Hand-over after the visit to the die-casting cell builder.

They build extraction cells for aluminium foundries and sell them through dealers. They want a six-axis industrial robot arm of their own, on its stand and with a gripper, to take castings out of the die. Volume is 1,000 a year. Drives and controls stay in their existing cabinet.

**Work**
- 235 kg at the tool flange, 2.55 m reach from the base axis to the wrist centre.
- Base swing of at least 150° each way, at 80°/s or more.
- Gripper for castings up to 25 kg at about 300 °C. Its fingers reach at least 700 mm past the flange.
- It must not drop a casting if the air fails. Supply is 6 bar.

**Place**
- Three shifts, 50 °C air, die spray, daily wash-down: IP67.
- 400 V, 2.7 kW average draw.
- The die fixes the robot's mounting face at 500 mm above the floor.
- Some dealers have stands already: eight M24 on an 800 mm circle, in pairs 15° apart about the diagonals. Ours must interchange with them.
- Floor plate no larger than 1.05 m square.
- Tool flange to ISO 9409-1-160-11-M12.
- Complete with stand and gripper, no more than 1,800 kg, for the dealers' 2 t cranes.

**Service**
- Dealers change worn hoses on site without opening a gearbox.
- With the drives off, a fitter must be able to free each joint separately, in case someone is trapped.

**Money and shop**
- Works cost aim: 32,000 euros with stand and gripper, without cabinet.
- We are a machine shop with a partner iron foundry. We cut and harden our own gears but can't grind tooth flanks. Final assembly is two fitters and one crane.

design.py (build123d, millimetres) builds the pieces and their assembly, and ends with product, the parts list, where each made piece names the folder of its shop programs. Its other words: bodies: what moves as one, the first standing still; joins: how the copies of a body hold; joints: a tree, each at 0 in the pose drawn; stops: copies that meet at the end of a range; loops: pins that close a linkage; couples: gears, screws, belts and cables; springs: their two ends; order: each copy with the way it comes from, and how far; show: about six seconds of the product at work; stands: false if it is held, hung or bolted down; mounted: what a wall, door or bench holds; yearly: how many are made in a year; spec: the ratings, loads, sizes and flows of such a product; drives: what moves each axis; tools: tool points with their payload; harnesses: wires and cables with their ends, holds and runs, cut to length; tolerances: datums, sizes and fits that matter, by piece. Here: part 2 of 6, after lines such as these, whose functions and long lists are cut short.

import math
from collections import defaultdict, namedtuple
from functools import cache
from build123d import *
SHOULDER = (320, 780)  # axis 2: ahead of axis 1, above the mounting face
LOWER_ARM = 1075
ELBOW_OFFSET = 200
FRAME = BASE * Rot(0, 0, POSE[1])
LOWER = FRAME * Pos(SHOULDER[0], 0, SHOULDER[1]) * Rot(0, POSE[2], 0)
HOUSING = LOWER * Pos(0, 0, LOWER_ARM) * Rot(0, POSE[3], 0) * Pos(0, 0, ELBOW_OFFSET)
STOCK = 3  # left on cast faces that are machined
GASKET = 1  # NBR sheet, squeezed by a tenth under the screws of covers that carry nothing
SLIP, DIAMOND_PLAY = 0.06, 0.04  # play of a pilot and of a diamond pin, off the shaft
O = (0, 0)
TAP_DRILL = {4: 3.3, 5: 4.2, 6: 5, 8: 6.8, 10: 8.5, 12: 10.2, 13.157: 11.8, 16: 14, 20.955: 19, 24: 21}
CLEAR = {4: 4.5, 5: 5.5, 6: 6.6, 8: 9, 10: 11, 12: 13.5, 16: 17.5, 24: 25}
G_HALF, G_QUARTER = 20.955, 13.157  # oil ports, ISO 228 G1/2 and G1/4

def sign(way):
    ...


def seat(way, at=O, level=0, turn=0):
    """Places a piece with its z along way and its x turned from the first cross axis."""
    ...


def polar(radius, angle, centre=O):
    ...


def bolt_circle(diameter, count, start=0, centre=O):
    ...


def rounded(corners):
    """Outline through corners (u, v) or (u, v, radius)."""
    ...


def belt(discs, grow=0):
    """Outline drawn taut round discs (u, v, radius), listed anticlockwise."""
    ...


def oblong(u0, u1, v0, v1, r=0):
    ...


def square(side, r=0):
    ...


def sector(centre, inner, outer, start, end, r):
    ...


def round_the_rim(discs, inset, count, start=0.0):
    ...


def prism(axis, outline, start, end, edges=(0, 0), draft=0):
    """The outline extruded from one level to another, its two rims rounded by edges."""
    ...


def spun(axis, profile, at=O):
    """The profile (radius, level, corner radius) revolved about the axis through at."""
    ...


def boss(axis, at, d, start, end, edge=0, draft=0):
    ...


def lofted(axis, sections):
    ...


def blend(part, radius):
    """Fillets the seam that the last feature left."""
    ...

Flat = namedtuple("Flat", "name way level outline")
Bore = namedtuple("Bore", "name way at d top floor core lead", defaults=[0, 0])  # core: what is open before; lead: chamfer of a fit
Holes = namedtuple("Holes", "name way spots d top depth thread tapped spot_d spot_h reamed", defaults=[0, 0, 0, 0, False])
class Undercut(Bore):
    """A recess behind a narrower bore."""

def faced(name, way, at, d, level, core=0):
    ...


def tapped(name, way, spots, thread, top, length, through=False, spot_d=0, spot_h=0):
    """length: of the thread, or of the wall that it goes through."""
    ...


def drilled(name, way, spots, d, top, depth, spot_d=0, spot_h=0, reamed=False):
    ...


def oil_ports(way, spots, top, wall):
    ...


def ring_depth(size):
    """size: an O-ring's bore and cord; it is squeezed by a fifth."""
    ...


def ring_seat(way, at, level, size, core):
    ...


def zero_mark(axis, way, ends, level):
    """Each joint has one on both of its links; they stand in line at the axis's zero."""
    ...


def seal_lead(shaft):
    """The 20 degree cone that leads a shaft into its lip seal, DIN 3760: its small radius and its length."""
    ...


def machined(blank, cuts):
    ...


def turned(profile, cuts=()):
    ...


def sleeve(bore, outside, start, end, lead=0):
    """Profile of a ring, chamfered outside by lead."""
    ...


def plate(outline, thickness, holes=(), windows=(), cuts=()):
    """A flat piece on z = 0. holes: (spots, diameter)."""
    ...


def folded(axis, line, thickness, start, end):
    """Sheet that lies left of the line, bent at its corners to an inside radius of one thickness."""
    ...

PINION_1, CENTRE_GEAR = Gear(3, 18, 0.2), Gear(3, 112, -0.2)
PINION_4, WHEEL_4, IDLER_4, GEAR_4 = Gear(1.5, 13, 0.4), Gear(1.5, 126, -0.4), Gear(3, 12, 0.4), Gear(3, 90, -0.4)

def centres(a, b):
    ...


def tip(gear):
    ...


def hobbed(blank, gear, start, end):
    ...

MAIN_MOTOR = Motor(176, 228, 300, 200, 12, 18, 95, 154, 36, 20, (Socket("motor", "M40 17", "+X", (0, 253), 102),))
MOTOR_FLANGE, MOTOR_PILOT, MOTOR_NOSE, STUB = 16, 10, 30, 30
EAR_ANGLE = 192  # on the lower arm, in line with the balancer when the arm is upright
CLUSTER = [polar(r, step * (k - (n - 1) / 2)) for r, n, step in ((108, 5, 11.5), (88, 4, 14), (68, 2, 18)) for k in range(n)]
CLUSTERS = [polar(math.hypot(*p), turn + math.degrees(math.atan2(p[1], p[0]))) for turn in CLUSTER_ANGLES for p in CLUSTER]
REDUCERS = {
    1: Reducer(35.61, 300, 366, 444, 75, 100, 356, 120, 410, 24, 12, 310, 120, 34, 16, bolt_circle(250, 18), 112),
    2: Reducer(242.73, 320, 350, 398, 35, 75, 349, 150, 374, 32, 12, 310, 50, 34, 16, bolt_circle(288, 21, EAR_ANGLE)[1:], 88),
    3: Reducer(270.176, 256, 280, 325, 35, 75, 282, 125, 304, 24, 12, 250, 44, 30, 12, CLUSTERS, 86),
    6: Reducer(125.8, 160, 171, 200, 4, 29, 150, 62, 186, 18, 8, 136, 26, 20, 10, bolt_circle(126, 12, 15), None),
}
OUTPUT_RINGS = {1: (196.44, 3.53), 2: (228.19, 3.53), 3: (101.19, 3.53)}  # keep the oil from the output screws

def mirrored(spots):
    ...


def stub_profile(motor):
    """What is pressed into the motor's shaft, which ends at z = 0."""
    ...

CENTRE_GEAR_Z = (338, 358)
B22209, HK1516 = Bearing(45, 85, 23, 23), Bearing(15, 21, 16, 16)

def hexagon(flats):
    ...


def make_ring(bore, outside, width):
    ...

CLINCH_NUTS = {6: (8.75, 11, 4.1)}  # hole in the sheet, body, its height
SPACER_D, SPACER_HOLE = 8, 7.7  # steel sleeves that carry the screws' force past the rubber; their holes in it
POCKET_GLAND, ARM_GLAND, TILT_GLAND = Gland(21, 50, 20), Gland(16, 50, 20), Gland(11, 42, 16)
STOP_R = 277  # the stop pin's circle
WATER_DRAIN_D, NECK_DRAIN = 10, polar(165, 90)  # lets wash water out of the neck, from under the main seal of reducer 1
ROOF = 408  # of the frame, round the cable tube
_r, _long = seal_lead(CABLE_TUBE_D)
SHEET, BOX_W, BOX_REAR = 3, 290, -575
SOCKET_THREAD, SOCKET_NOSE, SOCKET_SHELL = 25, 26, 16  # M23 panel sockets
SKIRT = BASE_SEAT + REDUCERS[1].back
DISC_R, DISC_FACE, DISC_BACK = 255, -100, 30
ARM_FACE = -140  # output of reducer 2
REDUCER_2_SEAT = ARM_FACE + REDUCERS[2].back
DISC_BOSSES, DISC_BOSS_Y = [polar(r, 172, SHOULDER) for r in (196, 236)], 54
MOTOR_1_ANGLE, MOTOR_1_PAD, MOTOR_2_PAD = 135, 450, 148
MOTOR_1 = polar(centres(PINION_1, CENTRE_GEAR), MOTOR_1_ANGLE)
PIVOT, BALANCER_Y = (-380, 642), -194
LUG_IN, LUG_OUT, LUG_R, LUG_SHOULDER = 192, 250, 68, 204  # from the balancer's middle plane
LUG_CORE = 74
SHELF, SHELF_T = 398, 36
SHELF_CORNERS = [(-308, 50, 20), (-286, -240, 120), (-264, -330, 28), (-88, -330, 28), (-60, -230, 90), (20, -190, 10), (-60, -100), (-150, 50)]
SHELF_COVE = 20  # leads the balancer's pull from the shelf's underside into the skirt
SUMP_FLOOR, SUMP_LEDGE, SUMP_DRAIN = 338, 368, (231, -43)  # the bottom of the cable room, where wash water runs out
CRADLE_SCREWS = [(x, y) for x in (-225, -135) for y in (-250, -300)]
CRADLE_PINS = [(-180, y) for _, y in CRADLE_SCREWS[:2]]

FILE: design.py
FRAME_ROWS = [(304, 110, 214, -100, 90, 44), (365, 50, 332, -166, 128, 90), (435, 30, 414, -156, 122, 90), (520, 50, 470, -122, 108, 70),
              (610, 68, 522, -96, 80, 44), (700, 74, 545, -92, 24, 30)]  # z, x from and to, y from and to, corner
FRAME_WALL = 16
WINDOW = [(212, 456, 56), (296, 472, 52)]
POCKET = [(43, 624, 22), (52, 498, 24), (100, 445, 24), (184, 445, 24), (280, 494, 24), (330, 565, 22), (192, 625, 22)]
POCKET_RIM, POCKET_FLOOR, POCKET_WALL = 235, 122, 16
POCKET_SCREWS = round_the_rim(POCKET, POCKET_WALL / 2, 8)
POCKET_ENTRY = (82, 580)
POST_TOP, LID_TOP = POCKET_FLOOR + 7, POCKET_RIM + GASKET + SHEET
STOP_PIN_D, STOP_PIN_FOOT, STOP_PIN_FOOT_T, STOP_PIN_PILOT, STOP_PIN_PCD = 40, 84, 20, 5, 62
STOP_PIN_SEAT = SKIRT + STOP_PIN_FOOT_T
STOP_PIN_HOLES = bolt_circle(STOP_PIN_PCD, 4, 0, (STOP_R, 0))
SMB_AT, SMB_SIZE = (203, 550), (150, 76)
BRAKE_BOARD_AT, BRAKE_BOARD_SIZE = (148, 480), (110, 48)
BRACKET_SCREWS = [(0, -14), (0, 14)]
ROOF_BRACKET = [(x, 75) for _, x in BRACKET_SCREWS]
WINDOW_BRACKET, WINDOW_SLANT, WINDOW_PAD, WINDOW_CLAMP_TURN = (318, 472), 10, -66, 105


def board_holes(size, at=O):
    return [(at[0] + sx * (size[0] / 2 - 6), at[1] + sy * (size[1] / 2 - 6)) for sx in (-1, 1) for sy in (-1, 1)]


BATTERY_AT, BATTERY_EARS = (86, 528), [(-28, 0), (28, 0)]
BATTERY_POSTS = [(BATTERY_AT[0] + x, BATTERY_AT[1]) for x, _ in BATTERY_EARS]
BOARD_POSTS = board_holes(SMB_SIZE, SMB_AT) + board_holes(BRAKE_BOARD_SIZE, BRAKE_BOARD_AT) + BATTERY_POSTS


def motor_pad(motor, at, grow=0, turn=0):
    return square(motor.side + 2 * grow, motor.side * 0.23 + grow).moved(Pos(*at) * Rot(0, 0, turn))


def motor_cuts(motor, way, at, level, wall, turn=0):
    return [Flat("motor pad", way, level, motor_pad(motor, at, 6, turn)),
            Bore("motor pilot", way, at, motor.pilot + SLIP, level, level - sign(way) * wall, motor.pilot - 2 * STOCK, 1),
            tapped("motor screws", way, bolt_circle(motor.pcd, 4, 45 + turn, at), motor.screw, level, {8: 16, 12: 22}[motor.screw])]


def lug_cuts(side):
    """Seats of a rear pivot's seal, bearing and circlip."""
    way, y = "+Y" if side > 0 else "-Y", lambda w: BALANCER_Y + side * w
    clip = LUG_SHOULDER + B22209.width
    return [Bore("pivot bearing seat", way, PIVOT, B22209.outside, y(LUG_OUT), y(LUG_SHOULDER), LUG_CORE, 1),
            Bore("pivot seal seat", way, PIVOT, 80, y(LUG_SHOULDER), y(LUG_IN - 1), LUG_CORE, 0.5),
            Undercut("circlip groove", way, PIVOT, 88.5, y(clip + 3.15), y(clip), B22209.outside)]


@cache
def frame_casting():
    w, lug, under = FRAME_WALL, BALANCER_Y + LUG_IN, SHELF - SHELF_T
    turntable = spun("Z", [(0, SKIRT - STOCK), (226, SKIRT - STOCK), (229, 354, 8), (200, 358, 6), (190, 384, 14), (140, 386, 20), (112, ROOF, 20), (0, ROOF)])
    cove = spun("Z", [(190, 330), (227, 330), (228, under, SHELF_COVE), (252, under), (252, under + 10), (190, under + 10)]) & prism("Z", rounded(SHELF_CORNERS), SKIRT, SHELF)
    with BuildPart() as hollow:  # the cable room under the shoulder, open to the rear and to the window
        add(lofted("Z", [(z, oblong(x0 + w, x1 - w - 6, y0 + w, y1 - w - 4, r - 12)) for z, x0, x1, y0, y1, r in FRAME_ROWS[1:]]))
        add(prism("Z", square(1200), SHELF, 640), mode=Mode.INTERSECT)
        add(turntable, mode=Mode.SUBTRACT)  # the roof stays whole round the cable tube's seal
        add(prism("X", oblong(-52, 107, ROOF + 6, 650, 24), 0, 150))
        add([prism("Z", oblong(194, 244, -60, 40, 20), SUMP_FLOOR, SHELF + 2, (12, 0)), prism("Z", oblong(190, 312, -90, 60, 40), SUMP_LEDGE, SHELF + 2, (8, 0))])
        add(boss("Z", STOP_PIN_HOLES[2], 26, SUMP_FLOOR - 2, SUMP_LEDGE, 0, 2), mode=Mode.SUBTRACT)  # keeps the stop pin's inner screw hole blind
        add(boss("Y", SHOULDER, 436, -200, 200), mode=Mode.SUBTRACT)
        add(spun("Y", [(216, -82, 6), (DISC_R - 15, -82, 8), (DISC_R - 15, 14, 8), (196, 14, 8), (196, -30, 6), (216, -36, 6)], SHOULDER))
        add(prism("Y", belt(WINDOW), -250, -40))
        add(prism("Y", oblong(304, 470, 444, 500, 10), WINDOW_PAD - STOCK, WINDOW_PAD + 20), mode=Mode.SUBTRACT)
    with BuildPart() as part:
        add(spun("Y", [(0, DISC_FACE), (DISC_R - 2, DISC_FACE, 10), (DISC_R + 1, -35), (DISC_R - 2, DISC_BACK, 16), (176, DISC_BACK + 4, 10), (168, 85, 22), (0, 88)], SHOULDER))
        add(prism("Y", motor_pad(MAIN_MOTOR, SHOULDER, 4), 80, MOTOR_2_PAD + STOCK, draft=1.5))
        blend(part, 8)
        add(lofted("Z", [(z, oblong(*row)) for z, *row in FRAME_ROWS]))
        add(turntable)
        add(prism("Z", belt([(*polar(236, 112), 62), (*polar(236, 160), 62), (*polar(150, 168), 40), (*polar(150, 102), 40)]), 352, MOTOR_1_PAD - 6, (10, 8)))  # pinion case
        add(prism("Z", motor_pad(MAIN_MOTOR, MOTOR_1, 2, MOTOR_1_ANGLE), MOTOR_1_PAD - 20, MOTOR_1_PAD + STOCK))
        add(prism("Z", rounded(SHELF_CORNERS), under, SHELF - 2, (8, 0)))
        add(cove)
        add(prism("Z", oblong(-252, -108, -326, -226, 22), SHELF - 10, SHELF + STOCK))
        add(prism("Y", belt([(*PIVOT, LUG_R - 5), (-272, 400, 30), (-184, 400, 30)]), lug + 2, lug + 40, (10, 10)))
        add(spun("Y", [(0, lug), (LUG_R, lug, 6), (LUG_R - 2, BALANCER_Y + LUG_OUT + STOCK, 10), (0, BALANCER_Y + LUG_OUT + STOCK)], PIVOT))
        add(prism("Z", belt([(STOP_R, 0, STOP_PIN_FOOT / 2 + 1), (200, 0, 46)]), STOP_PIN_SEAT - STOCK, 362))
        add([prism("Y", sector(SHOULDER, 211, 264, a, b, 8), -70, ARM_FACE + 3, (5, 5)) for a, b in ((-40, -17), (177, 200))])  # axis 2 stops
        add(prism("Y", sector(SHOULDER, 218, 268, 62, 88, 10), DISC_FACE - 3, DISC_BACK + 6, (6, 6)))  # lifting pad
        add(prism("Y", sector(SHOULDER, 222, 272, 166, 196, 8), -78, DISC_BACK + 5, (5, 5)))  # rib behind the rear stop
        add([boss("Y", at, 28, DISC_BACK - 4, DISC_BOSS_Y + 2, 3, 5) for at in DISC_BOSSES])
        add(prism("Y", belt(POCKET), 106, POCKET_RIM + STOCK, (10, 0)))
        add(hollow.part, mode=Mode.SUBTRACT)
        add(prism("Y", belt(POCKET, -POCKET_WALL), POCKET_FLOOR, POCKET_RIM + 10, (4, 0)), mode=Mode.SUBTRACT)
        add([boss("Y", at, 16, POCKET_FLOOR - 2, POCKET_FLOOR + 9, 0, 3) for at in BOARD_POSTS])
        add(boss("Y", POCKET_ENTRY, POCKET_GLAND.hole - 2 * STOCK, 90, POCKET_FLOOR + 1), mode=Mode.SUBTRACT)
        spigot, pilot = REDUCERS[1].spigot / 2 - STOCK, MAIN_MOTOR.pilot / 2 - STOCK
        add(spun("Z", [(0, SKIRT - 9), (spigot, SKIRT - 9), (spigot, 367, 6), (126, 369, 20), (100, 392, 10), (60, 392), (60, ROOF + 9), (0, ROOF + 9)]), mode=Mode.SUBTRACT)
        add(prism("Z", belt([(*polar(236, 112), 46), (*polar(236, 160), 46), (*polar(156, 166), 24), (*polar(156, 104), 24)]), 363, MOTOR_1_PAD - 32, (8, 8)), mode=Mode.SUBTRACT)
        add(boss("Z", MOTOR_1, 92, 326, 360))
        add(spun("Z", [(0, 334), (34, 334), (34, 372), (pilot, 380), (pilot, MOTOR_1_PAD + 9), (0, MOTOR_1_PAD + 9)], MOTOR_1), mode=Mode.SUBTRACT)
        add(boss("Z", O, 2 * spigot, 320, 361), mode=Mode.SUBTRACT)
        spigot = REDUCERS[2].spigot / 2 - STOCK
        add(spun("Y", [(0, -120), (200, -120), (200, REDUCER_2_SEAT - STOCK), (spigot, REDUCER_2_SEAT - STOCK), (spigot, -36), (179, -32), (179, 17, 4), (156, 20, 6), (150, 70, 14),
                       (72, 72, 8), (70, MOTOR_2_PAD - 22, 8), (pilot, MOTOR_2_PAD - 20), (pilot, MOTOR_2_PAD + 9), (0, MOTOR_2_PAD + 9)], SHOULDER), mode=Mode.SUBTRACT)
        add([boss("Y", PIVOT, LUG_CORE, lug - 1, lug + 70), boss("Z", (STOP_R, 0), STOP_PIN_D - 2 * STOCK, SKIRT - 9, STOP_PIN_SEAT + 32, 6)], mode=Mode.SUBTRACT)
    return part.part


SHOULDER_PORTS = [polar(130, a, SHOULDER) for a in (90, 185)]
SHOULDER_DRAIN, SHOULDER_DRAIN_Y = polar(169, 286, SHOULDER), 71  # at the floor of the oil room
TURNTABLE_PORT = polar(262, 164)
MARK_2 = 85
FRAME_CUTS = [
    faced("skirt", "-Z", O, 464, SKIRT, REDUCERS[1].spigot - 2 * STOCK),
    Bore("stop pin seat", "-Z", (STOP_R, 0), STOP_PIN_FOOT + 6, SKIRT + 6, STOP_PIN_SEAT, STOP_PIN_D - 2 * STOCK),
    Bore("reducer 1 seat", "-Z", O, REDUCERS[1].spigot + SLIP, SKIRT, SKIRT + 22, REDUCERS[1].spigot - 2 * STOCK, 1),
    Bore("stop pin pilot", "-Z", (STOP_R, 0), STOP_PIN_D, STOP_PIN_SEAT, STOP_PIN_SEAT + STOP_PIN_PILOT + 1, STOP_PIN_D - 2 * STOCK, 0.5),
    tapped("stop pin screws", "-Z", STOP_PIN_HOLES, 10, STOP_PIN_SEAT, 23),
    drilled("water drain", "-Z", [SUMP_DRAIN], WATER_DRAIN_D, SUMP_FLOOR - 20, 23, 14, 12),
    zero_mark(1, "-Z", [(-230, 0), (-221, 0)], SKIRT),
    tapped("reducer 1 screws", "-Z", bolt_circle(REDUCERS[1].pcd, REDUCERS[1].screws, 7.5), 12, SKIRT, 22),
    *motor_cuts(MAIN_MOTOR, "+Z", MOTOR_1, MOTOR_1_PAD, 14, MOTOR_1_ANGLE),
    Bore("cable tube seal seat", "-Z", O, 130, 392, 404, 120, 1),
    tapped("bracket screws", "+Z", ROOF_BRACKET, 6, ROOF, 10),
    Flat("cradle seat", "+Z", SHELF, oblong(-256, -104, -330, -222, 22)),
    tapped("cradle screws", "+Z", CRADLE_SCREWS, 16, SHELF, SHELF_T, True),
    drilled("dowel holes", "+Z", CRADLE_PINS, 12, SHELF, 18, reamed=True),
    oil_ports("+Z", [TURNTABLE_PORT], MOTOR_1_PAD - 8, 24),
    Bore("reducer 2 recess", "-Y", SHOULDER, 406, DISC_FACE - 3, REDUCER_2_SEAT - STOCK, 400),
    faced("reducer 2 face", "-Y", SHOULDER, 406, REDUCER_2_SEAT, REDUCERS[2].spigot - 2 * STOCK),
    Bore("reducer 2 seat", "-Y", SHOULDER, REDUCERS[2].spigot + SLIP, REDUCER_2_SEAT, -33, REDUCERS[2].spigot - 2 * STOCK, 1),
    tapped("reducer 2 screws", "-Y", bolt_circle(REDUCERS[2].pcd, REDUCERS[2].screws, 0, SHOULDER), 12, REDUCER_2_SEAT, 22),
    tapped("lifting eye", "-Y", [polar(234, 71, SHOULDER)], 12, DISC_FACE - 3, 21, True),
    zero_mark(2, "-Y", [polar(r, MARK_2, SHOULDER) for r in (236, 270)], DISC_FACE - 3),
    Flat("bracket pad", "-Y", WINDOW_PAD, oblong(290, 334, 440, 504, 10)),
    tapped("bracket screws", "-Y", [polar(v, WINDOW_SLANT + 90, WINDOW_BRACKET) for _, v in BRACKET_SCREWS], 6, WINDOW_PAD, 10),
    *motor_cuts(MAIN_MOTOR, "+Y", SHOULDER, MOTOR_2_PAD, 22),
    oil_ports("+Y", SHOULDER_PORTS, 84, 14),
    tapped("equipment bosses", "+Y", DISC_BOSSES, 10, DISC_BOSS_Y, 16, False, 26, 3),
    *(Bore("clamping seat", "+Y", polar(228, a, SHOULDER), 40, DISC_BACK + 8, DISC_BACK - 4) for a in (71, 98)),
    Holes("oil drain", "+Y", [SHOULDER_DRAIN], TAP_DRILL[G_HALF], SHOULDER_DRAIN_Y, 60, G_HALF, 16, 30, 16),
    Bore("gland seat", "+Y", POCKET_ENTRY, POCKET_GLAND.hole, POCKET_FLOOR, POCKET_FLOOR - POCKET_GLAND.length, POCKET_GLAND.hole - 2 * STOCK),
    Flat("pocket rim", "+Y", POCKET_RIM, belt(POCKET, 3)),
    tapped("cover screws", "+Y", POCKET_SCREWS, 6, POCKET_RIM, 14),
    tapped("board posts", "+Y", BOARD_POSTS, 4, POST_TOP, 10, False, 17, 3),
    faced("pivot boss", "+Y", PIVOT, 2 * LUG_R + 4, BALANCER_Y + LUG_OUT, LUG_CORE),
    *lug_cuts(1),
]


def make_frame():
    return machined(frame_casting(), FRAME_CUTS)


# It bears the drive's peak torque at 320 MPa, and bends in a crash before its four screws yield. Unscrewed, it drops off its short pilot and comes out sideways
_r, _pilot, _top = STOP_PIN_D / 2, (STOP_PIN_D - SLIP) / 2, STOP_PIN_FOOT_T + STOP_PIN_PILOT
STOP_PIN = [(0, -88), (17, -88), (_r, -60), (_r, -4), (_r + 2, 0), (STOP_PIN_FOOT / 2, 0), (STOP_PIN_FOOT / 2, STOP_PIN_FOOT_T), (_pilot, STOP_PIN_FOOT_T), (_pilot, _top - 1), (_pilot - 1, _top), (0, _top)]
STOP_PIN_SCREWS = bolt_circle(STOP_PIN_PCD, 4)
STOP_PIN_CUTS = [drilled("screw holes", "+Z", STOP_PIN_SCREWS, CLEAR[10], STOP_PIN_FOOT_T, STOP_PIN_FOOT_T + 1)]


def make_stop_pin():
    return turned(STOP_PIN, STOP_PIN_CUTS)


def teeth_profile(gear, neck, start, end):
    return [(neck / 2, start), (tip(gear), start), (tip(gear), end)]


PINION_1_NECK = 32  # a puller grips behind the teeth
PINION_1_TEETH = (MOTOR_1_PAD - MOTOR_NOSE - CENTRE_GEAR_Z[1] - 2, MOTOR_1_PAD - MOTOR_NOSE - CENTRE_GEAR_Z[0] + 1)
AXIS_1_PINION = [*stub_profile(MAIN_MOTOR), (PINION_1_NECK / 2, 0), *teeth_profile(PINION_1, PINION_1_NECK, *PINION_1_TEETH), (0, PINION_1_TEETH[1])]


def make_axis_1_pinion():
    return hobbed(turned(AXIS_1_PINION), PINION_1, *PINION_1_TEETH)


BRACKET_T, BRACKET_REACH = 4, 42  # screws to the leg's back
BRACKET_LEG = -BRACKET_REACH - BRACKET_T
BRACKET_RISE, ROOF_RISE, COUPLING_RISE = 40, 120, 82  # seat to what the leg carries
COUPLING_PITCH = 44
COUPLINGS = {(use, axis): (s * COUPLING_PITCH / 2, COUPLING_RISE - 3 - k * COUPLING_PITCH) for k, use in enumerate(("power", "signal")) for axis, s in ((5, 1), (6, -1))}


def bracket_line(rise):
    return [(BRACKET_LEG, rise + 17), (BRACKET_LEG, 0), (10, 0)]


def angle_bracket(rise):
    with BuildPart() as part:
        add(folded("Y", bracket_line(rise), BRACKET_T, -24, 24))
        add([boss("Z", at, CLEAR[6], 0, BRACKET_T) for at in BRACKET_SCREWS], mode=Mode.SUBTRACT)
        add(boss("X", (0, rise), CLEAR[8], BRACKET_LEG, -BRACKET_REACH), mode=Mode.SUBTRACT)
    return part.part


def make_clamp_bracket():
    return angle_bracket(BRACKET_RISE)


def make_roof_bracket():
    return angle_bracket(ROOF_RISE)


# A hood on the coupling bracket's lip keeps spray and flash off the wrist's plugs
HOOD_T, HOOD_X, HOOD_HALF, HOOD_Z = 2, (-90, 60), 48, (14, 110)
HOOD_SCREWS = [(BRACKET_LEG - 24, s * 28) for s in (-1, 1)]
HOOD_LINE = [(-HOOD_HALF, HOOD_Z[0]), (-HOOD_HALF, HOOD_Z[1]), (HOOD_HALF, HOOD_Z[1]), (HOOD_HALF, HOOD_Z[0])]
COUPLING_LINE = [(BRACKET_LEG - 36, HOOD_Z[1] - BRACKET_T), (BRACKET_LEG, HOOD_Z[1] - BRACKET_T), *bracket_line(0)[1:]]


def make_coupling_bracket():
    with BuildPart() as part:
        add(folded("Y", COUPLING_LINE, BRACKET_T, -42, 42))
        add([boss("Z", at, CLEAR[6], 0, BRACKET_T) for at in BRACKET_SCREWS], mode=Mode.SUBTRACT)
        add([boss("X", at, SOCKET_THREAD + 0.4, BRACKET_LEG, -BRACKET_REACH) for at in COUPLINGS.values()], mode=Mode.SUBTRACT)
        add([boss("Z", at, CLINCH_NUTS[6][0], HOOD_Z[1] - BRACKET_T, HOOD_Z[1]) for at in HOOD_SCREWS], mode=Mode.SUBTRACT)
    return part.part


def make_coupling_hood():
    with BuildPart() as part:
        add(folded("X", HOOD_LINE, HOOD_T, *HOOD_X))
        add([boss("Z", at, CLEAR[6], HOOD_Z[1], HOOD_Z[1] + HOOD_T) for at in HOOD_SCREWS], mode=Mode.SUBTRACT)
    return part.part


# ---------------------------------------------------------------- boards and their pocket
BOARD_T, SMB_POST, BRAKE_POST = 1.6, 10, 90
BRAKE_AMPS = {1: 0.7, 2: 0.7, 3: 0.7, 4: 0.5, 5: 0.5, 6: 0.4}
BUTTONS = [(-35 + 14 * k, -8) for k in range(6)]  # on the brake release board
BUTTON_HOLES = [(BRAKE_BOARD_AT[0] + x, BRAKE_BOARD_AT[1] - y) for x, y in BUTTONS]
BUTTON_ROW = (BRAKE_BOARD_AT[0], BUTTON_HOLES[0][1])
GUARD_SCREWS = [(BUTTON_ROW[0] + x, BUTTON_ROW[1] + z) for x in (-48, 0, 48) for z in (-20, 20)]
SWITCH_FREE, KEY_GAP = 8.5, 1  # a switch's body is 6.6 high, and its button and lever stand 1.9 over that at most; the plunger at rest stays clear of them
PLUNGER = LID_TOP - (POST_TOP + BRAKE_POST + BOARD_T + SWITCH_FREE + KEY_GAP)


def make_board(size):
    return plate(oblong(-size[0] / 2, size[0] / 2, -size[1] / 2, size[1] / 2), BOARD_T, [(board_holes(size), 4.3)])


def make_measurement_board():
    return make_board(SMB_SIZE)


def make_brake_release_board():
    return make_board(BRAKE_BOARD_SIZE)


def make_board_cover():
    return plate(belt(POCKET), SHEET, [(POCKET_SCREWS, CLEAR[6]), (BUTTON_HOLES, 12), (GUARD_SCREWS, CLINCH_NUTS[6][0])])


def rim_gasket(discs, width, screws):
    return plate(belt(discs), GASKET, [(screws, CLEAR[6])], [belt(discs, -width)])


def make_board_cover_gasket():
    return rim_gasket(POCKET, POCKET_WALL, POCKET_SCREWS)


MAT_T, MAT_WEB, GUARD_T = 2, 0.8, 5
MAT_BEAD = (10.5, 12.5, 0.4)  # runs round the six holes, under the guard: from, to, high; six spacers set its squeeze


def round_the_buttons(radius):
    return belt([(*BUTTON_HOLES[k], radius) for k in (0, -1)])


def guard_outline():
    return belt([(*GUARD_SCREWS[k], 9) for k in (0, 4, 5, 1)])


def make_button_guard():
    return plate(guard_outline(), GUARD_T, [(GUARD_SCREWS, CLEAR[6])], [round_the_buttons(9)])


def make_button_mat():
    """Each key hangs in a thin web. The bead is drawn free, into the cover that it seals on."""
    inner, outer, high = MAT_BEAD
    with BuildPart() as part:
        add(plate(guard_outline(), MAT_T, [(GUARD_SCREWS, SPACER_HOLE)]))
        add(prism("Z", Face(round_the_buttons(outer).outer_wire(), [round_the_buttons(inner).outer_wire()]), MAT_T, MAT_T + high))
        add([boss("Z", at, 12, MAT_T, MAT_WEB, 0, 2) for at in BUTTON_HOLES], mode=Mode.SUBTRACT)
        add([boss("Z", at, 5, MAT_WEB / 2, end, 0.8, 2) for at in BUTTON_HOLES for end in (1 - GUARD_T, MAT_T + PLUNGER)])  # keys and plungers
    return part.part


def make_standoff(length):
    with BuildPart() as part:
        add(prism("Z", hexagon(7), 0, length))
        add(boss("Z", O, 4, 0, -8))
        add(boss("Z", O, 4, length, length - 8), mode=Mode.SUBTRACT)
    return part.part


def make_battery():
    with BuildPart() as part:
        add(prism("Z", oblong(-22, 22, -15, 15, 6), 0, 20, (0, 3)))
        add(plate(belt([(*at, 5) for at in BATTERY_EARS]), 3, [(BATTERY_EARS, CLEAR[4])]))
    return part.part


# ---------------------------------------------------------------- balancer: x runs from its pivots along the rod
EAR = polar(230, EAR_ANGLE)
EAR_R, EAR_GAP, EAR_T = 62, 28, 22
_ear = (FRAME.inverse() * LOWER * Pos(EAR[0], 0, EAR[1])).position
ROD_REACH = math.dist(PIVOT, (_ear.X, _ear.Z))
BALANCER = FRAME * Pos(PIVOT[0], BALANCER_Y, PIVOT[1]) * Rot(0, math.degrees(math.atan2(PIVOT[1] - _ear.Z, _ear.X - PIVOT[0])), 0)
ROD = BALANCER * Pos(ROD_REACH, 0, 0)  # at the eye
CAN_R, CAN_WALL, CAN_REAR, CAN_FRONT, CAN_NOSE = 170, 13, -155, 337, 373
TRUNNION_PAD, LIFTING_EAR = 188, 125
ROD_D, ROD_L, EYE_NECK = 45, 526, 92
# 66 N/mm in all: 15 kN with the arm upright, 31.5 kN at +85 degrees, where the springs are 233 long and keep twice the coil gaps of EN 13906-1, as cyclic duty asks.
SPRING_FREE = 710
SEAT_STEP, SEAT_PLAY = 8, 2  # each spring is centred by a step of its own: from inside on the piston, from outside in the front wall
SPRINGS = {"outer": (304, 24, 5, "right", 0), "middle": (244, 20, 6.25, "left", SEAT_STEP), "inner": (192, 16, 8.25, "right", 2 * SEAT_STEP)}  # outside, wire, active coils, hand, ahead by
PISTON_FACE = -5  # the outer spring's seat, from the rod's end
SPRING_FITTED = round(CAN_FRONT - (ROD_REACH - EYE_NECK - ROD_L + PISTON_FACE), 2)
LOBES = (115, 235, 355)
END_SCREWS = [polar(187, lobe + k * 19) for lobe in LOBES for k in (-1, 0, 1)]
END_FLANGE = [disc for lobe in LOBES for disc in (*((*polar(183, lobe + k * 19), 20) for k in (-1, 0, 1)), (*polar(62, lobe + 60), 120))]
END_COVER_T = 12
CAP_SCREWS = bolt_circle(148, 4, 0)
GUIDE_SCREWS = bolt_circle(104, 6, 30)
GUIDE_BODY, GUIDE_RING = 76, (80, 2)


@cache
def balancer_housing_casting():
    inside = CAN_R - CAN_WALL
    with BuildPart() as part:
        add(spun("X", [(0, CAN_REAR), (CAN_R, CAN_REAR), (CAN_R, CAN_FRONT + 12, 26), (128, CAN_FRONT + 16, 4), (124, CAN_FRONT + 26, 6), (86, CAN_FRONT + 29, 4), (82, CAN_NOSE + STOCK, 3), (0, CAN_NOSE + STOCK)]).rotate(Axis.X, -90))
        add([boss("Y", O, 104, s * 140, s * (TRUNNION_PAD + STOCK), 3, 8) for s in (-1, 1)])
        blend(part, 8)
        add(prism("Y", rounded([(-40, 150, 6), (40, 150, 6), (21, 200, 14), (-21, 200, 14)]).moved(Pos(LIFTING_EAR, 0)), -9, 9, (4, 4)))
        add(prism("X", belt(END_FLANGE), CAN_REAR - STOCK, CAN_REAR + 44, (0, 9)))
        seats = [(outside / 2 + SEAT_PLAY, CAN_FRONT + ahead + x, 2) for outside, *_, ahead in SPRINGS.values() for x in (-SEAT_STEP, 0)]
        add(spun("X", [(0, CAN_REAR - 9), (inside, CAN_REAR - 9), (inside, CAN_FRONT - 24), *seats, (72, seats[-1][1], 4), (64, CAN_FRONT, 3),
                       (GUIDE_BODY / 2 - STOCK, CAN_FRONT), (GUIDE_BODY / 2 - STOCK, CAN_NOSE + 9), (0, CAN_NOSE + 9)]), mode=Mode.SUBTRACT)
        add(boss("Y", (LIFTING_EAR, 184), 14, -10, 10), mode=Mode.SUBTRACT)
    return part.part


BALANCER_HOUSING_CUTS = [
    faced("end face", "-X", O, 412, CAN_REAR, 2 * (CAN_R - CAN_WALL)),
    tapped("end cover screws", "-X", END_SCREWS, 10, CAN_REAR, 21),
    faced("nose", "+X", O, 170, CAN_NOSE, GUIDE_BODY - 2 * STOCK),
    ring_seat("+X", O, CAN_NOSE, GUIDE_RING, GUIDE_BODY - 2 * STOCK),
    Bore("guide seat", "+X", O, GUIDE_BODY, CAN_NOSE - ring_depth(GUIDE_RING), CAN_FRONT - 1, GUIDE_BODY - 2 * STOCK, 1),
    tapped("guide screws", "+X", GUIDE_SCREWS, 8, CAN_NOSE, 18),
    *(cut for way in ("+Y", "-Y") for cut in (
        faced("pivot pad", way, O, 100, sign(way) * TRUNNION_PAD),
        Bore("pivot pin seat", way, O, 60, sign(way) * TRUNNION_PAD, sign(way) * (TRUNNION_PAD - 4), 0, 0.5),
        tapped("pivot screw", way, [O], 16, sign(way) * (TRUNNION_PAD - 4), 28, True))),
]


def make_balancer_housing():
    return machined(balancer_housing_casting(), BALANCER_HOUSING_CUTS)


END_COVER_CUTS = [tapped("cap screws", "-Z", CAP_SCREWS, 6, 0, END_COVER_T, True)]


def make_balancer_end_cover():
    return plate(belt(END_FLANGE), END_COVER_T, [(END_SCREWS, CLEAR[10]), ([O], 100)], cuts=END_COVER_CUTS)


def make_balancer_gasket():
    return plate(belt(END_FLANGE), GASKET, [(END_SCREWS, CLEAR[10]), ([O], 2 * (CAN_R - CAN_WALL))])


BALANCER_CAP = [(50, 0), (85, 0), (85, 5), (58, 5), (44, 20), (0, 20), (0, 15), (38, 15)]
BALANCER_CAP_CUTS = [drilled("screw holes", "+Z", CAP_SCREWS, CLEAR[6], 5, 6)]


def make_cap_gasket():
    (inside, _), (outside, _) = BALANCER_CAP[:2]
    return plate(Face(Wire.make_circle(outside)), GASKET, [(CAP_SCREWS, CLEAR[6]), ([O], 2 * inside)])


def make_balancer_cap():
    return turned(BALANCER_CAP, BALANCER_CAP_CUTS)


GUIDE_FLANGE, GUIDE_REACH, BUSH_D, BUSH_L = 15, 150, 50, 30
ROD_GUIDE = [(BUSH_D / 2, -GUIDE_REACH), (31, -GUIDE_REACH), (34, 8 - GUIDE_REACH), (34, -46), ((GUIDE_BODY - SLIP) / 2, -38), ((GUIDE_BODY - SLIP) / 2, 0), (64, 0), (64, GUIDE_FLANGE - 2), (62, GUIDE_FLANGE),
             (31, GUIDE_FLANGE), (31, GUIDE_FLANGE - 8), (BUSH_D / 2, GUIDE_FLANGE - 8), (BUSH_D / 2, 5 - BUSH_L), (23.5, 5 - BUSH_L), (23.5, BUSH_L - GUIDE_REACH), (BUSH_D / 2, BUSH_L - GUIDE_REACH)]
ROD_GUIDE_CUTS = [drilled("screw holes", "+Z", GUIDE_SCREWS, CLEAR[8], GUIDE_FLANGE, GUIDE_FLANGE + 1)]


def make_rod_guide():
    return turned(ROD_GUIDE, ROD_GUIDE_CUTS)


ROD_LEAD = 2  # a 30 degree cone leads it into the seal
PISTON_ROD_CUTS = [tapped("piston bolt", "-Z", [O], 24, 0, 44), tapped("eye stud", "+Z", [O], 24, ROD_L, 44)]


def make_piston_rod():
    return turned([(0, 0), (ROD_D / 2 - ROD_LEAD, 0), (ROD_D / 2, ROD_LEAD / math.tan(math.radians(30))), (ROD_D / 2, ROD_L), (0, ROD_L)], PISTON_ROD_CUTS)


PISTON_BACK, PISTON_HUB = -18, 22


@cache
def piston_casting():
    seats = [corner for outside, wire, *_, ahead in SPRINGS.values() for r, z in [(outside / 2 - wire - SEAT_PLAY, PISTON_FACE + ahead)] for corner in ((r + 0.3, z, 1.5), (r - 0.3, z + SEAT_STEP, 2))]
    return turned([(0, PISTON_BACK - STOCK), (40, PISTON_BACK - STOCK), (44, PISTON_BACK), (151, PISTON_BACK + 4, 3), (152, PISTON_FACE, 2), *seats,
                   (68, seats[-1][1], 3), (64, 10, 3), (44, 10, 3), (40, PISTON_HUB + STOCK), (0, PISTON_HUB + STOCK)])


PISTON_CUTS = [faced("hub", "+Z", O, 88, PISTON_HUB), Bore("rod seat", "+Z", O, ROD_D + SLIP, PISTON_HUB, 0, 0, 1), Bore("bolt hole", "+Z", O, CLEAR[24], 0, PISTON_BACK - 1), faced("bolt seat", "-Z", O, 90, PISTON_BACK)]


def make_piston():
    return machined(piston_casting(), PISTON_CUTS)


EYE_R, EYE_BACK, EYE_FACE = 58, 24, -17  # y from the rod's axis
EYE_SCREWS = bolt_circle(101, 2, 45)
EYE_RING = (85, 2)  # round the cover's spigot
GREASE_SEAT = 55  # grease goes in at one hole, round the groove of the bearing, and out at the other


@cache
def rod_eye_casting():
    with BuildPart() as part:
        add(spun("Y", [(33, EYE_FACE - STOCK), (EYE_R - 1, EYE_FACE - STOCK, 2), (EYE_R, 0), (EYE_R - 1, EYE_BACK, 5), (33, EYE_BACK)]))
        add(prism("Y", rounded([(-EYE_NECK - STOCK, -24), (-40, -34), (-40, 34), (-EYE_NECK - STOCK, 24)]), EYE_FACE - STOCK, STOCK - EYE_FACE))
    return part.part


ROD_EYE_CUTS = [
    faced("cover face", "-Y", O, 2 * EYE_R + 2, EYE_FACE, 66),
    ring_seat("-Y", O, EYE_FACE, EYE_RING, 66),
    Bore("bearing seat", "-Y", O, B22209.outside, EYE_FACE + ring_depth(EYE_RING), B22209.width / 2, 66, 0.5),
    Bore("seal seat", "-Y", O, 72, B22209.width / 2, EYE_BACK - 2, 66, 0.5),
    tapped("cover screws", "-Y", EYE_SCREWS, 5, EYE_FACE, 10),
    faced("neck", "-X", O, 70, -EYE_NECK),
    tapped("stud", "-X", [O], 24, -EYE_NECK, 34),
    *(Holes("grease hole", way, [O], TAP_DRILL[6], sign(way) * GREASE_SEAT, 13, 6, 10, 12, 4) for way in ("+Z", "-Z")),
]


def make_rod_eye():
    return machined(rod_eye_casting(), ROD_EYE_CUTS)


EYE_COVER = [(36, EYE_FACE + B22209.width / 2), (42, EYE_FACE + B22209.width / 2), ((B22209.outside - SLIP) / 2, -5), ((B22209.outside - SLIP) / 2, 0), (57, 0), (57, 3.5), (56.5, 4), (36, 4)]
EYE_COVER_CUTS = [drilled("screw holes", "+Z", EYE_SCREWS, CLEAR[5], 4, 5)]
PIN_R = (B22209.bore + 0.02) / 2  # m6
EAR_SHAFT_L = 2 * EAR_GAP + EAR_T + 4
EAR_SHAFT = [(8.75, 0), (PIN_R - 1, 0), (PIN_R, 1), (PIN_R, EAR_SHAFT_L - 1), (PIN_R - 1, EAR_SHAFT_L), (14, EAR_SHAFT_L), (14, 54), (8.75, 54)]
PIVOT_PIN = [(8.75, 0), (29.5, 0), (30 - SLIP / 2, 0.5), (30 - SLIP / 2, 20 - seal_lead(60)[1]), (seal_lead(60)[0], 20), (PIN_R, 20), (PIN_R, 42), (PIN_R - 1, 43), (8.75, 43)]


def make_eye_cover():
    return turned(EYE_COVER, EYE_COVER_CUTS)


def make_ear_shaft():
    return turned(EAR_SHAFT)


EYE_SPACER = sleeve(B22209.bore + 0.1, 55, 0, EAR_GAP - B22209.width / 2 - 0.1, 0.5)
EYE_SPACER[1:3] = [(seal_lead(55)[0], 0), (27.5, 3)]  # leads into the seal


def make_eye_spacer():
    return turned(EYE_SPACER)


def make_pivot_pin():
    return turned(PIVOT_PIN)


def make_circlip():
    return plate(Face(Wire.make_circle(44.2)), 3, [([O], 76)], [oblong(30, 50, -7, 7)])

def make_sealing_cap(d, high):
    return turned([(d / 2 - 2, 0), (d / 2, 0), (d / 2, high, 1), (0, high), (0, high - 2), (d / 2 - 2, high - 2)])


def make_spring(which):
    outside, wire, *_ = SPRINGS[which]
    return make_ring(outside - 2 * wire, outside, SPRING_FITTED)


def make_outer_spring():
    return make_spring("outer")


def make_middle_spring():
    return make_spring("middle")


def make_inner_spring():
    return make_spring("inner")


CRADLE_IN, CRADLE_OUT, CRADLE_DRAFT = BALANCER_Y - LUG_IN, BALANCER_Y - LUG_OUT, 10  # the mould parts at the inner face
CRADLE_FOOT, CRADLE_TOP, CRADLE_HEEL, CRADLE_TOE, CRADLE_SOLE = SHELF + 26, PIVOT[1] + LUG_R, -258, -102, (-330, -226)
CRADLE_GREASE, CRADLE_GREASE_Z = [(PIVOT[0], BALANCER_Y - w) for w in (203, 235)], CRADLE_TOP - 11  # sunk, on both sides of the bearing
CRADLE_BOSSES, CRADLE_BOSS_Y = [(x + 50 * k, z) for x, z in ((-368, 572), (-330, 520)) for k in (0, 1)], CRADLE_OUT - 7


@cache
def cradle_casting():
    rear, sole, skirt, (outer, inner) = PIVOT[0] - LUG_R, SHELF - STOCK, CRADLE_IN - 12, CRADLE_SOLE

    def side(bottom):
        return rounded([(rear, CRADLE_TOP, 44), (rear, 622, 70), (-362, 500, 150), (CRADLE_HEEL, 448, 14), (CRADLE_HEEL, bottom), (CRADLE_TOE, bottom),
                        (CRADLE_TOE, 458, 14), (-226, 500, 130), (-336, CRADLE_TOP, 26)])
    with BuildPart() as foot:  # it curves in under the balancer
        add(prism("Y", side(sole - 2), CRADLE_IN, inner, (0, 4), 1.1))
        add(prism("X", rounded([(CRADLE_IN, CRADLE_FOOT), (CRADLE_IN, 560), (-364, 488, 160), (outer + 10, 452, 12), (outer + 10, CRADLE_FOOT + 4, 4), (inner + 4, CRADLE_FOOT + 1.5),
                                (inner + 4, sole - 2), (outer + 4, sole - 2)]), -460, -90), mode=Mode.INTERSECT)
    with BuildPart() as part:
        add(prism("Y", side(CRADLE_FOOT), CRADLE_IN, CRADLE_OUT - 2, draft=CRADLE_DRAFT))
        add(prism("X", rounded([(-300, 380), (skirt, 380), (skirt, 456, 16), (CRADLE_OUT, 546, 140), (CRADLE_OUT, 720), (-300, 720)]), -460, -90), mode=Mode.INTERSECT)
        blend(part, 6)
        add([boss("Y", at, 44, CRADLE_IN - 8, CRADLE_BOSS_Y - 2, 0, 9) for at in CRADLE_BOSSES])
        add(foot.part)
        add(boss("Y", PIVOT, LUG_CORE + 4, CRADLE_OUT - 1, CRADLE_IN + 1, 0, 2), mode=Mode.SUBTRACT)
    return part.part


CRADLE_CUTS = [
    Flat("foot", "-Z", SHELF, oblong(CRADLE_HEEL - 4, CRADLE_TOE + 4, CRADLE_SOLE[0] - 10, CRADLE_SOLE[1] + 4, 10)),
    drilled("dowel holes", "-Z", CRADLE_PINS, 12, SHELF, 16, reamed=True),
    *lug_cuts(-1),
    tapped("fork lift bosses", "-Y", CRADLE_BOSSES, 12, CRADLE_BOSS_Y, 18, False, 30, 3),
    drilled("foot screws", "+Z", CRADLE_SCREWS, CLEAR[16], CRADLE_FOOT, 27, 30, 5),
    Holes("grease holes", "+Z", CRADLE_GREASE, TAP_DRILL[6], CRADLE_GREASE_Z, 18, 6, 10, 12, 11),
]


def make_cradle():
    return machined(cradle_casting(), CRADLE_CUTS)


# ---------------------------------------------------------------- lower arm: z runs from axis 2 to axis 3
ARM_ROWS = [(0, -176, 176, -146, -272), (100, -166, 203, -146, -284), (200, -132, 224, -146, -293), (300, -108, 232, -146, -299),
            (400, -109, 229, -147, -305), (500, -124, 220, -150, -313), (600, -144, 206, -154, -323), (700, -164, 193, -159, -333),
            (800, -183, 181, -164, -343), (900, -197, 169, -168, -350), (1000, -191, 157, -170, -350), (1100, -138, 138, -170, -342)]  # z, rear, front, inner face, outer face
ARM_WALL, MOUTH_SLANT = 13, 19
HEAD, HEAD_R, HEAD_FACE, HEAD_SEAT = (0, LOWER_ARM), 157, -250, -278
RING_SEAT = ARM_FACE - 26
ARM_PADS = [((34, 909), (57, 843)), ((-54, 904), (-72, 837))]
ARM_PAD_Y, ARM_BOSS_Y = -357, -323
UPPER_CLAMP, LOWER_CLAMP, REAR_BOSS = ARM_PADS[0][1], (59, 549), (-90, 550)
CLAMP_GRIP = 25
STOP_LUG_Y = -106
MOUTH_CLAMP, MOUTH_CLAMP_Y, MOUTH_CLAMP_TURN, MOUTH_SCREW_Y = (0, 214), -166, 132, -142  # leads the harness over the hub
DATUM_PADS = [(-133, -186, 225), (-172, -276, 1075)]  # on the rear edge, for the first set-up
INNER_BOSSES = [(x, z) for x in (-15, 125) for z in (440, 600)]
BULKHEAD_Z, BULKHEAD_T, BULKHEAD_WINDOW = 300, 12, (-40, 150, -268, -178)
DAMPER_SEATS = {2: ARM_FACE - 2, 3: -196}
DAMPER_ANGLES = {2: (75, 105), 3: (234, 256)}
DAMPER_R = 234
MARK_3, MARK_3_Y = 245, -176


def arm_section(rear, front, inner, outer, wall=0):
    return rounded([(rear + 4 + wall, inner - wall, 24 - wall), (rear + wall, outer + 42 + wall / 2, 26 - wall), (rear + 60 + wall / 3, outer + wall, 34 - wall),
                    (front - 26 - wall / 2, outer + wall, 26 - wall), (front - wall, outer + 34 + wall / 3, 40 - wall), (front - 4 - wall, inner - wall, 24 - wall)])


def elbow_scoop(grow=0):
    """The room in which the arm housing swings."""
    return spun("Y", [(0, HEAD_FACE + 6 - grow), (180 + grow, HEAD_FACE + 6 - grow, 14 + grow), (200 + grow, -199 - grow, 20 - grow), (325 + grow / 2, -199 - grow, 40 + grow), (385 + grow, -140), (0, -140)], HEAD)


@cache
def lower_arm_casting():
    with BuildPart() as room:
        add(lofted("Z", [(z, arm_section(*row, ARM_WALL)) for z, *row in ARM_ROWS]))
        add(prism("X", rounded([(-100, 60), (-100, 1010), (-322, 1010), (-350, 930), (-350, 60)]), -300, 300), mode=Mode.INTERSECT)
        add([elbow_scoop(ARM_WALL), boss("Y", HEAD, 290, -200, HEAD_SEAT - STOCK - 1), boss("Y", O, 350, -100, RING_SEAT - STOCK - 1), boss("Y", O, 250, -100, -180)], mode=Mode.SUBTRACT)
        add(prism("Z", Face(square(900).outer_wire(), [oblong(*BULKHEAD_WINDOW, 24).outer_wire()]), BULKHEAD_Z, BULKHEAD_Z + BULKHEAD_T), mode=Mode.SUBTRACT)
        add([boss("Y", at, 34, -370, y + CLAMP_GRIP, 0, 3) for at, y in ((UPPER_CLAMP, ARM_PAD_Y), (LOWER_CLAMP, ARM_BOSS_Y))], mode=Mode.SUBTRACT)
        add(boss("Y", MOUTH_CLAMP, 28, -150, MOUTH_CLAMP_Y, 0, 5), mode=Mode.SUBTRACT)
    with BuildPart() as bowl:
        add(spun("Y", [(0, -174), (116, -174, 6), (122, RING_SEAT - STOCK - 1), (166, RING_SEAT - STOCK - 1, 3), (169, -276), (0, -276)]))
        add(boss("Y", EAR, 152, -100, -300), mode=Mode.SUBTRACT)
    with BuildPart() as part:
        add(lofted("Z", [(z, arm_section(*row)) for z, *row in ARM_ROWS]))
        add(spun("Y", [(0, ARM_FACE + 4 + STOCK), (187, ARM_FACE + 4 + STOCK), (182, -262), (0, -262)]).rotate(Axis.Y, 90))
        add(prism("X", rounded([(-244, -300), (-244, 60, 160), (-279, 170, 10), (-400, 174), (-400, -300)]), -400, 400).rotate(Axis.Y, MOUTH_SLANT), mode=Mode.SUBTRACT)  # shoulder mouth
        add(prism("Y", oblong(-150, 134, 90, 171, 12), -256, -310).rotate(Axis.Y, MOUTH_SLANT), mode=Mode.SUBTRACT)
        add(elbow_scoop(), mode=Mode.SUBTRACT)
        add(spun("Y", [(0, HEAD_FACE + 5 + STOCK), (HEAD_R - 1, HEAD_FACE + 5 + STOCK, 6), (HEAD_R, -270), (HEAD_R - 2, -300, 12), (0, -300)], HEAD))
        add(prism("X", rounded([(-362, 930), (-299, 1109), (-299, 1300), (-400, 1300), (-400, 930)]), -300, 300), mode=Mode.SUBTRACT)  # elbow mouth
        ear = belt([(*EAR, EAR_R), (*polar(100, EAR_ANGLE + 30), 76), (*polar(100, EAR_ANGLE - 30), 76)])
        add([prism("Y", ear, BALANCER_Y + s * (EAR_GAP + 1), BALANCER_Y + s * (EAR_GAP + EAR_T + 1), (0, 5)) for s in (-1, 1)])
        add(boss("Y", EAR, 60, BALANCER_Y - EAR_GAP - 2, BALANCER_Y + EAR_GAP + 2))
        add([prism("Y", belt([(*a, 22), (*b, 22)]), -338, ARM_PAD_Y - 2, (0, 3), 8) for a, b in ARM_PADS])
        add([boss("Y", at, 38, start, ARM_BOSS_Y - 2, 2, 8) for at, start in ((LOWER_CLAMP, -310), (REAR_BOSS, -290))])
        add([boss("Y", at, 40, -158, -136, 2, 12) for at in INNER_BOSSES])
        add(prism("Y", sector(O, 196, 300, 66, 114, 12), -152, DAMPER_SEATS[2] + 2))
        add(prism("Y", rounded([(-30, 198, 6), (30, 198, 6), (42, 268, 6), (104, 256, 8), (108, 282, 10), (0, 306, 250), (-92, 284, 10), (-88, 258, 8), (-42, 268, 6)]), -154, STOP_LUG_Y, (0, 5)))  # axis 2 stop lug
        add(prism("Y", sector(HEAD, 212, 280, 226, 264, 8), -204, DAMPER_SEATS[3] + 2))
        add(prism("Y", sector(HEAD, 210, 262, 240, 250, 6), -204, -162, (0, 4)))  # axis 3 stop lug
        add(prism("Y", belt([(*polar(181, MARK_3, HEAD), 8), (*polar(212, MARK_3, HEAD), 8)]), -212, MARK_3_Y))
        add([prism("X", oblong(y - 15, y + 15, z - 17, z + 17, 8), x + 22, x, (0, 3)) for x, y, z in DATUM_PADS])
        add([room.part, bowl.part], mode=Mode.SUBTRACT)
        add(spun("Y", [(0, HEAD_SEAT - STOCK - 1), (124, HEAD_SEAT - STOCK - 1, 3), (130, -370), (0, -370)], HEAD), mode=Mode.SUBTRACT)
        add([boss("Y", O, 212, -120, -160, 8, 3), boss("Y", HEAD, 96, -230, -262, 5, 3)], mode=Mode.SUBTRACT)
        gap = [(0, EAR_GAP - STOCK), (29, EAR_GAP - STOCK), (31, EAR_GAP + 1), (EAR_R + 3, EAR_GAP + 1)]
        add(spun("Y", [(r, BALANCER_Y + y) for r, y in gap + mirrored(gap)[::-1]], EAR), mode=Mode.SUBTRACT)
        add(prism("Y", oblong(22, 88, 472, 568, 22), -130, -175), mode=Mode.SUBTRACT)  # core window
    return part.part


def damper_spots(axis):
    return [polar(DAMPER_R, a, O if axis == 2 else HEAD) for a in DAMPER_ANGLES[axis]]


HEAD_SCREWS = [(x, z + LOWER_ARM) for x, z in CLUSTERS]
LOWER_ARM_CUTS = [
    faced("shoulder ring", "+Y", O, 380, ARM_FACE + 4, 205),
    Bore("reducer 2 seat", "+Y", O, REDUCERS[2].output + SLIP, ARM_FACE + 4, ARM_FACE, 205, 1),
    ring_seat("+Y", O, ARM_FACE, OUTPUT_RINGS[2], 205),
    drilled("reducer 2 screws", "+Y", REDUCERS[2].out_spots, CLEAR[16], ARM_FACE, 31),
    faced("head", "+Y", HEAD, 318, HEAD_FACE + 6.5, 92),
    Bore("reducer 3 seat", "+Y", HEAD, REDUCERS[3].output + SLIP, HEAD_FACE + 6.5, HEAD_FACE, 92, 1),
    ring_seat("+Y", HEAD, HEAD_FACE, OUTPUT_RINGS[3], 92),
    drilled("reducer 3 screws", "+Y", HEAD_SCREWS, CLEAR[12], HEAD_FACE, 33),
    tapped("equipment bosses", "+Y", INNER_BOSSES, 10, -138, 14, False, 34, 3),
    *(tapped("damper screws", "+Y", damper_spots(axis), 6, DAMPER_SEATS[axis] + 2, 12) for axis in (2, 3)),
    zero_mark(2, "+Y", [polar(r, MARK_2) for r in (250, 304)], STOP_LUG_Y),
    drilled("mouth clamp", "+Y", [MOUTH_CLAMP], CLEAR[8], MOUTH_SCREW_Y, MOUTH_SCREW_Y - MOUTH_CLAMP_Y + 1, 18, STOP_LUG_Y - MOUTH_SCREW_Y + 1),
    zero_mark(3, "+Y", [polar(r, MARK_3, HEAD) for r in (170, 196)], MARK_3_Y),
    drilled("shoulder screw seats", "-Y", REDUCERS[2].out_spots, CLEAR[16], RING_SEAT, 4, 30, 6),
    Bore("head screw seat", "-Y", HEAD, 242, HEAD_SEAT - 5, HEAD_SEAT),
    oil_ports("-Y", [HEAD], HEAD_SEAT, 16),
    Bore("ear shaft seat", "-Y", EAR, B22209.bore, BALANCER_Y - EAR_GAP - EAR_T - 1, BALANCER_Y + EAR_GAP + 4, 0, 1),
    tapped("ear screw", "-Y", [EAR], 16, BALANCER_Y + EAR_GAP + 4, EAR_T - 3, True),
    *(Undercut("ear boss", "-Y", EAR, 64, BALANCER_Y + y, BALANCER_Y + y + 4, B22209.bore) for y in (-EAR_GAP, EAR_GAP - 4)),
    *(Flat("hose pad", "-Y", ARM_PAD_Y, belt([(*a, 24), (*b, 24)])) for a, b in ARM_PADS),
    tapped("hose pads", "-Y", [ARM_PADS[0][0], *ARM_PADS[1]], 8, ARM_PAD_Y, 11),
    drilled("upper clamp", "-Y", [UPPER_CLAMP], CLEAR[8], ARM_PAD_Y, CLAMP_GRIP + 1),
    drilled("lower clamp", "-Y", [LOWER_CLAMP], CLEAR[8], ARM_BOSS_Y + 10, CLAMP_GRIP - 9, 15, 13),
    tapped("hose boss", "-Y", [REAR_BOSS], 10, ARM_BOSS_Y, 14, False, 32, 3),
]


def make_lower_arm():
    return machined(lower_arm_casting(), LOWER_ARM_CUTS)


def make_washer_plate():
    rim = [CLUSTER[k] for k in (0, 1, 2, 3, 4, 8, 10, 9, 5)]
    return plate(belt([(*at, 11) for at in rim]), SHEET, [(CLUSTER, 13)])


DAMPER_H, DAMPER_WEB = 32, 10


def make_damper():
    with BuildPart() as part:
        add(prism("Z", rounded([(-22, -17, 5), (22, -21, 5), (22, 21, 5), (-22, 17, 5)]), 0, DAMPER_H, (0, 3), 2))
        add([boss("Z", O, 14, DAMPER_H, DAMPER_WEB, 0, 2), boss("Z", O, SPACER_HOLE, 0, DAMPER_WEB)], mode=Mode.SUBTRACT)
    return part.part


PROTECTOR_WALL = 2.5


def protector_outline(grow):
    x0, x1, y0, y1 = BULKHEAD_WINDOW
    return oblong((x0 - x1) / 2 - grow, (x1 - x0) / 2 + grow, (y0 - y1) / 2 - grow, (y1 - y0) / 2 + grow, 24 + grow)


def make_cable_protector():
    t = PROTECTOR_WALL
    with BuildPart() as part:
        add([prism("Z", protector_outline(10), -t, 0), prism("Z", protector_outline(0), 0, BULKHEAD_T), prism("Z", protector_outline(2), BULKHEAD_T, BULKHEAD_T + t)])
        add(prism("Z", protector_outline(-t), -t, BULKHEAD_T + t), mode=Mode.SUBTRACT)
    return part.part


# ---------------------------------------------------------------- arm housing: x runs along axis 4, from above axis 3
ELBOW = (0, -ELBOW_OFFSET)
REDUCER_3_SEAT = HEAD_FACE + REDUCERS[3].back
MOTOR_3_PAD, MOTOR_4_PAD, MOTOR_4_WALL = -60, -99, 26
TRAIN_4_ANGLE = -5
IDLER_4_AT = polar(centres(GEAR_4, IDLER_4), TRAIN_4_ANGLE)
MOTOR_4 = polar(centres(GEAR_4, IDLER_4) + centres(WHEEL_4, PINION_4), TRAIN_4_ANGLE)
GEAR_CASE = [(10, 4, 170), (290, -82, 38), (282, 30, 46)]
CASE_FRONT, CASE_FLOOR, CASE_SPLIT, CASE_RIM = -100, -114, -165, 18
CASE_SCREWS, CASE_PINS = round_the_rim(GEAR_CASE, 8, 14), [(70, 138), (226, -104)]
REAR_BEARING, FRONT_BEARING, BARREL_END = -84, 180, 238  # the cups' backs
IDLER_4_FRONT, IDLER_4_REAR, PINION_4_BOSS = -101, -199, -185
RAIL_Y, RAIL_PAD = -20, 140
RAIL_SCREWS = [(5, RAIL_Y), (150, RAIL_Y)]
ELBOW_CLAMP, ELBOW_CLAMP_Z, ELBOW_CLAMP_TURN = (186, -88), 116, 70
ELBOW_DRAIN, ELBOW_DRAIN_Y = polar(110, 270, ELBOW), -87
CASE_BRACKET, CASE_BRACKET_Y = (-138, -26), 334
COUPLING_SEAT = HOUSING * seat("+Y", CASE_BRACKET, CASE_BRACKET_Y, 180)
WRIST_SOCKETS = {which: HOUSING * seat("-X", (CASE_BRACKET_Y + rise, CASE_BRACKET[1] + z), CASE_BRACKET[0] + BRACKET_REACH + BRACKET_T) for which, (z, rise) in COUPLINGS.items()}
STOPS_3 = [(-28, -19, 8), (48, 39, 12)]  # the face that meets the damper, the back of the tip, the heel on the drum
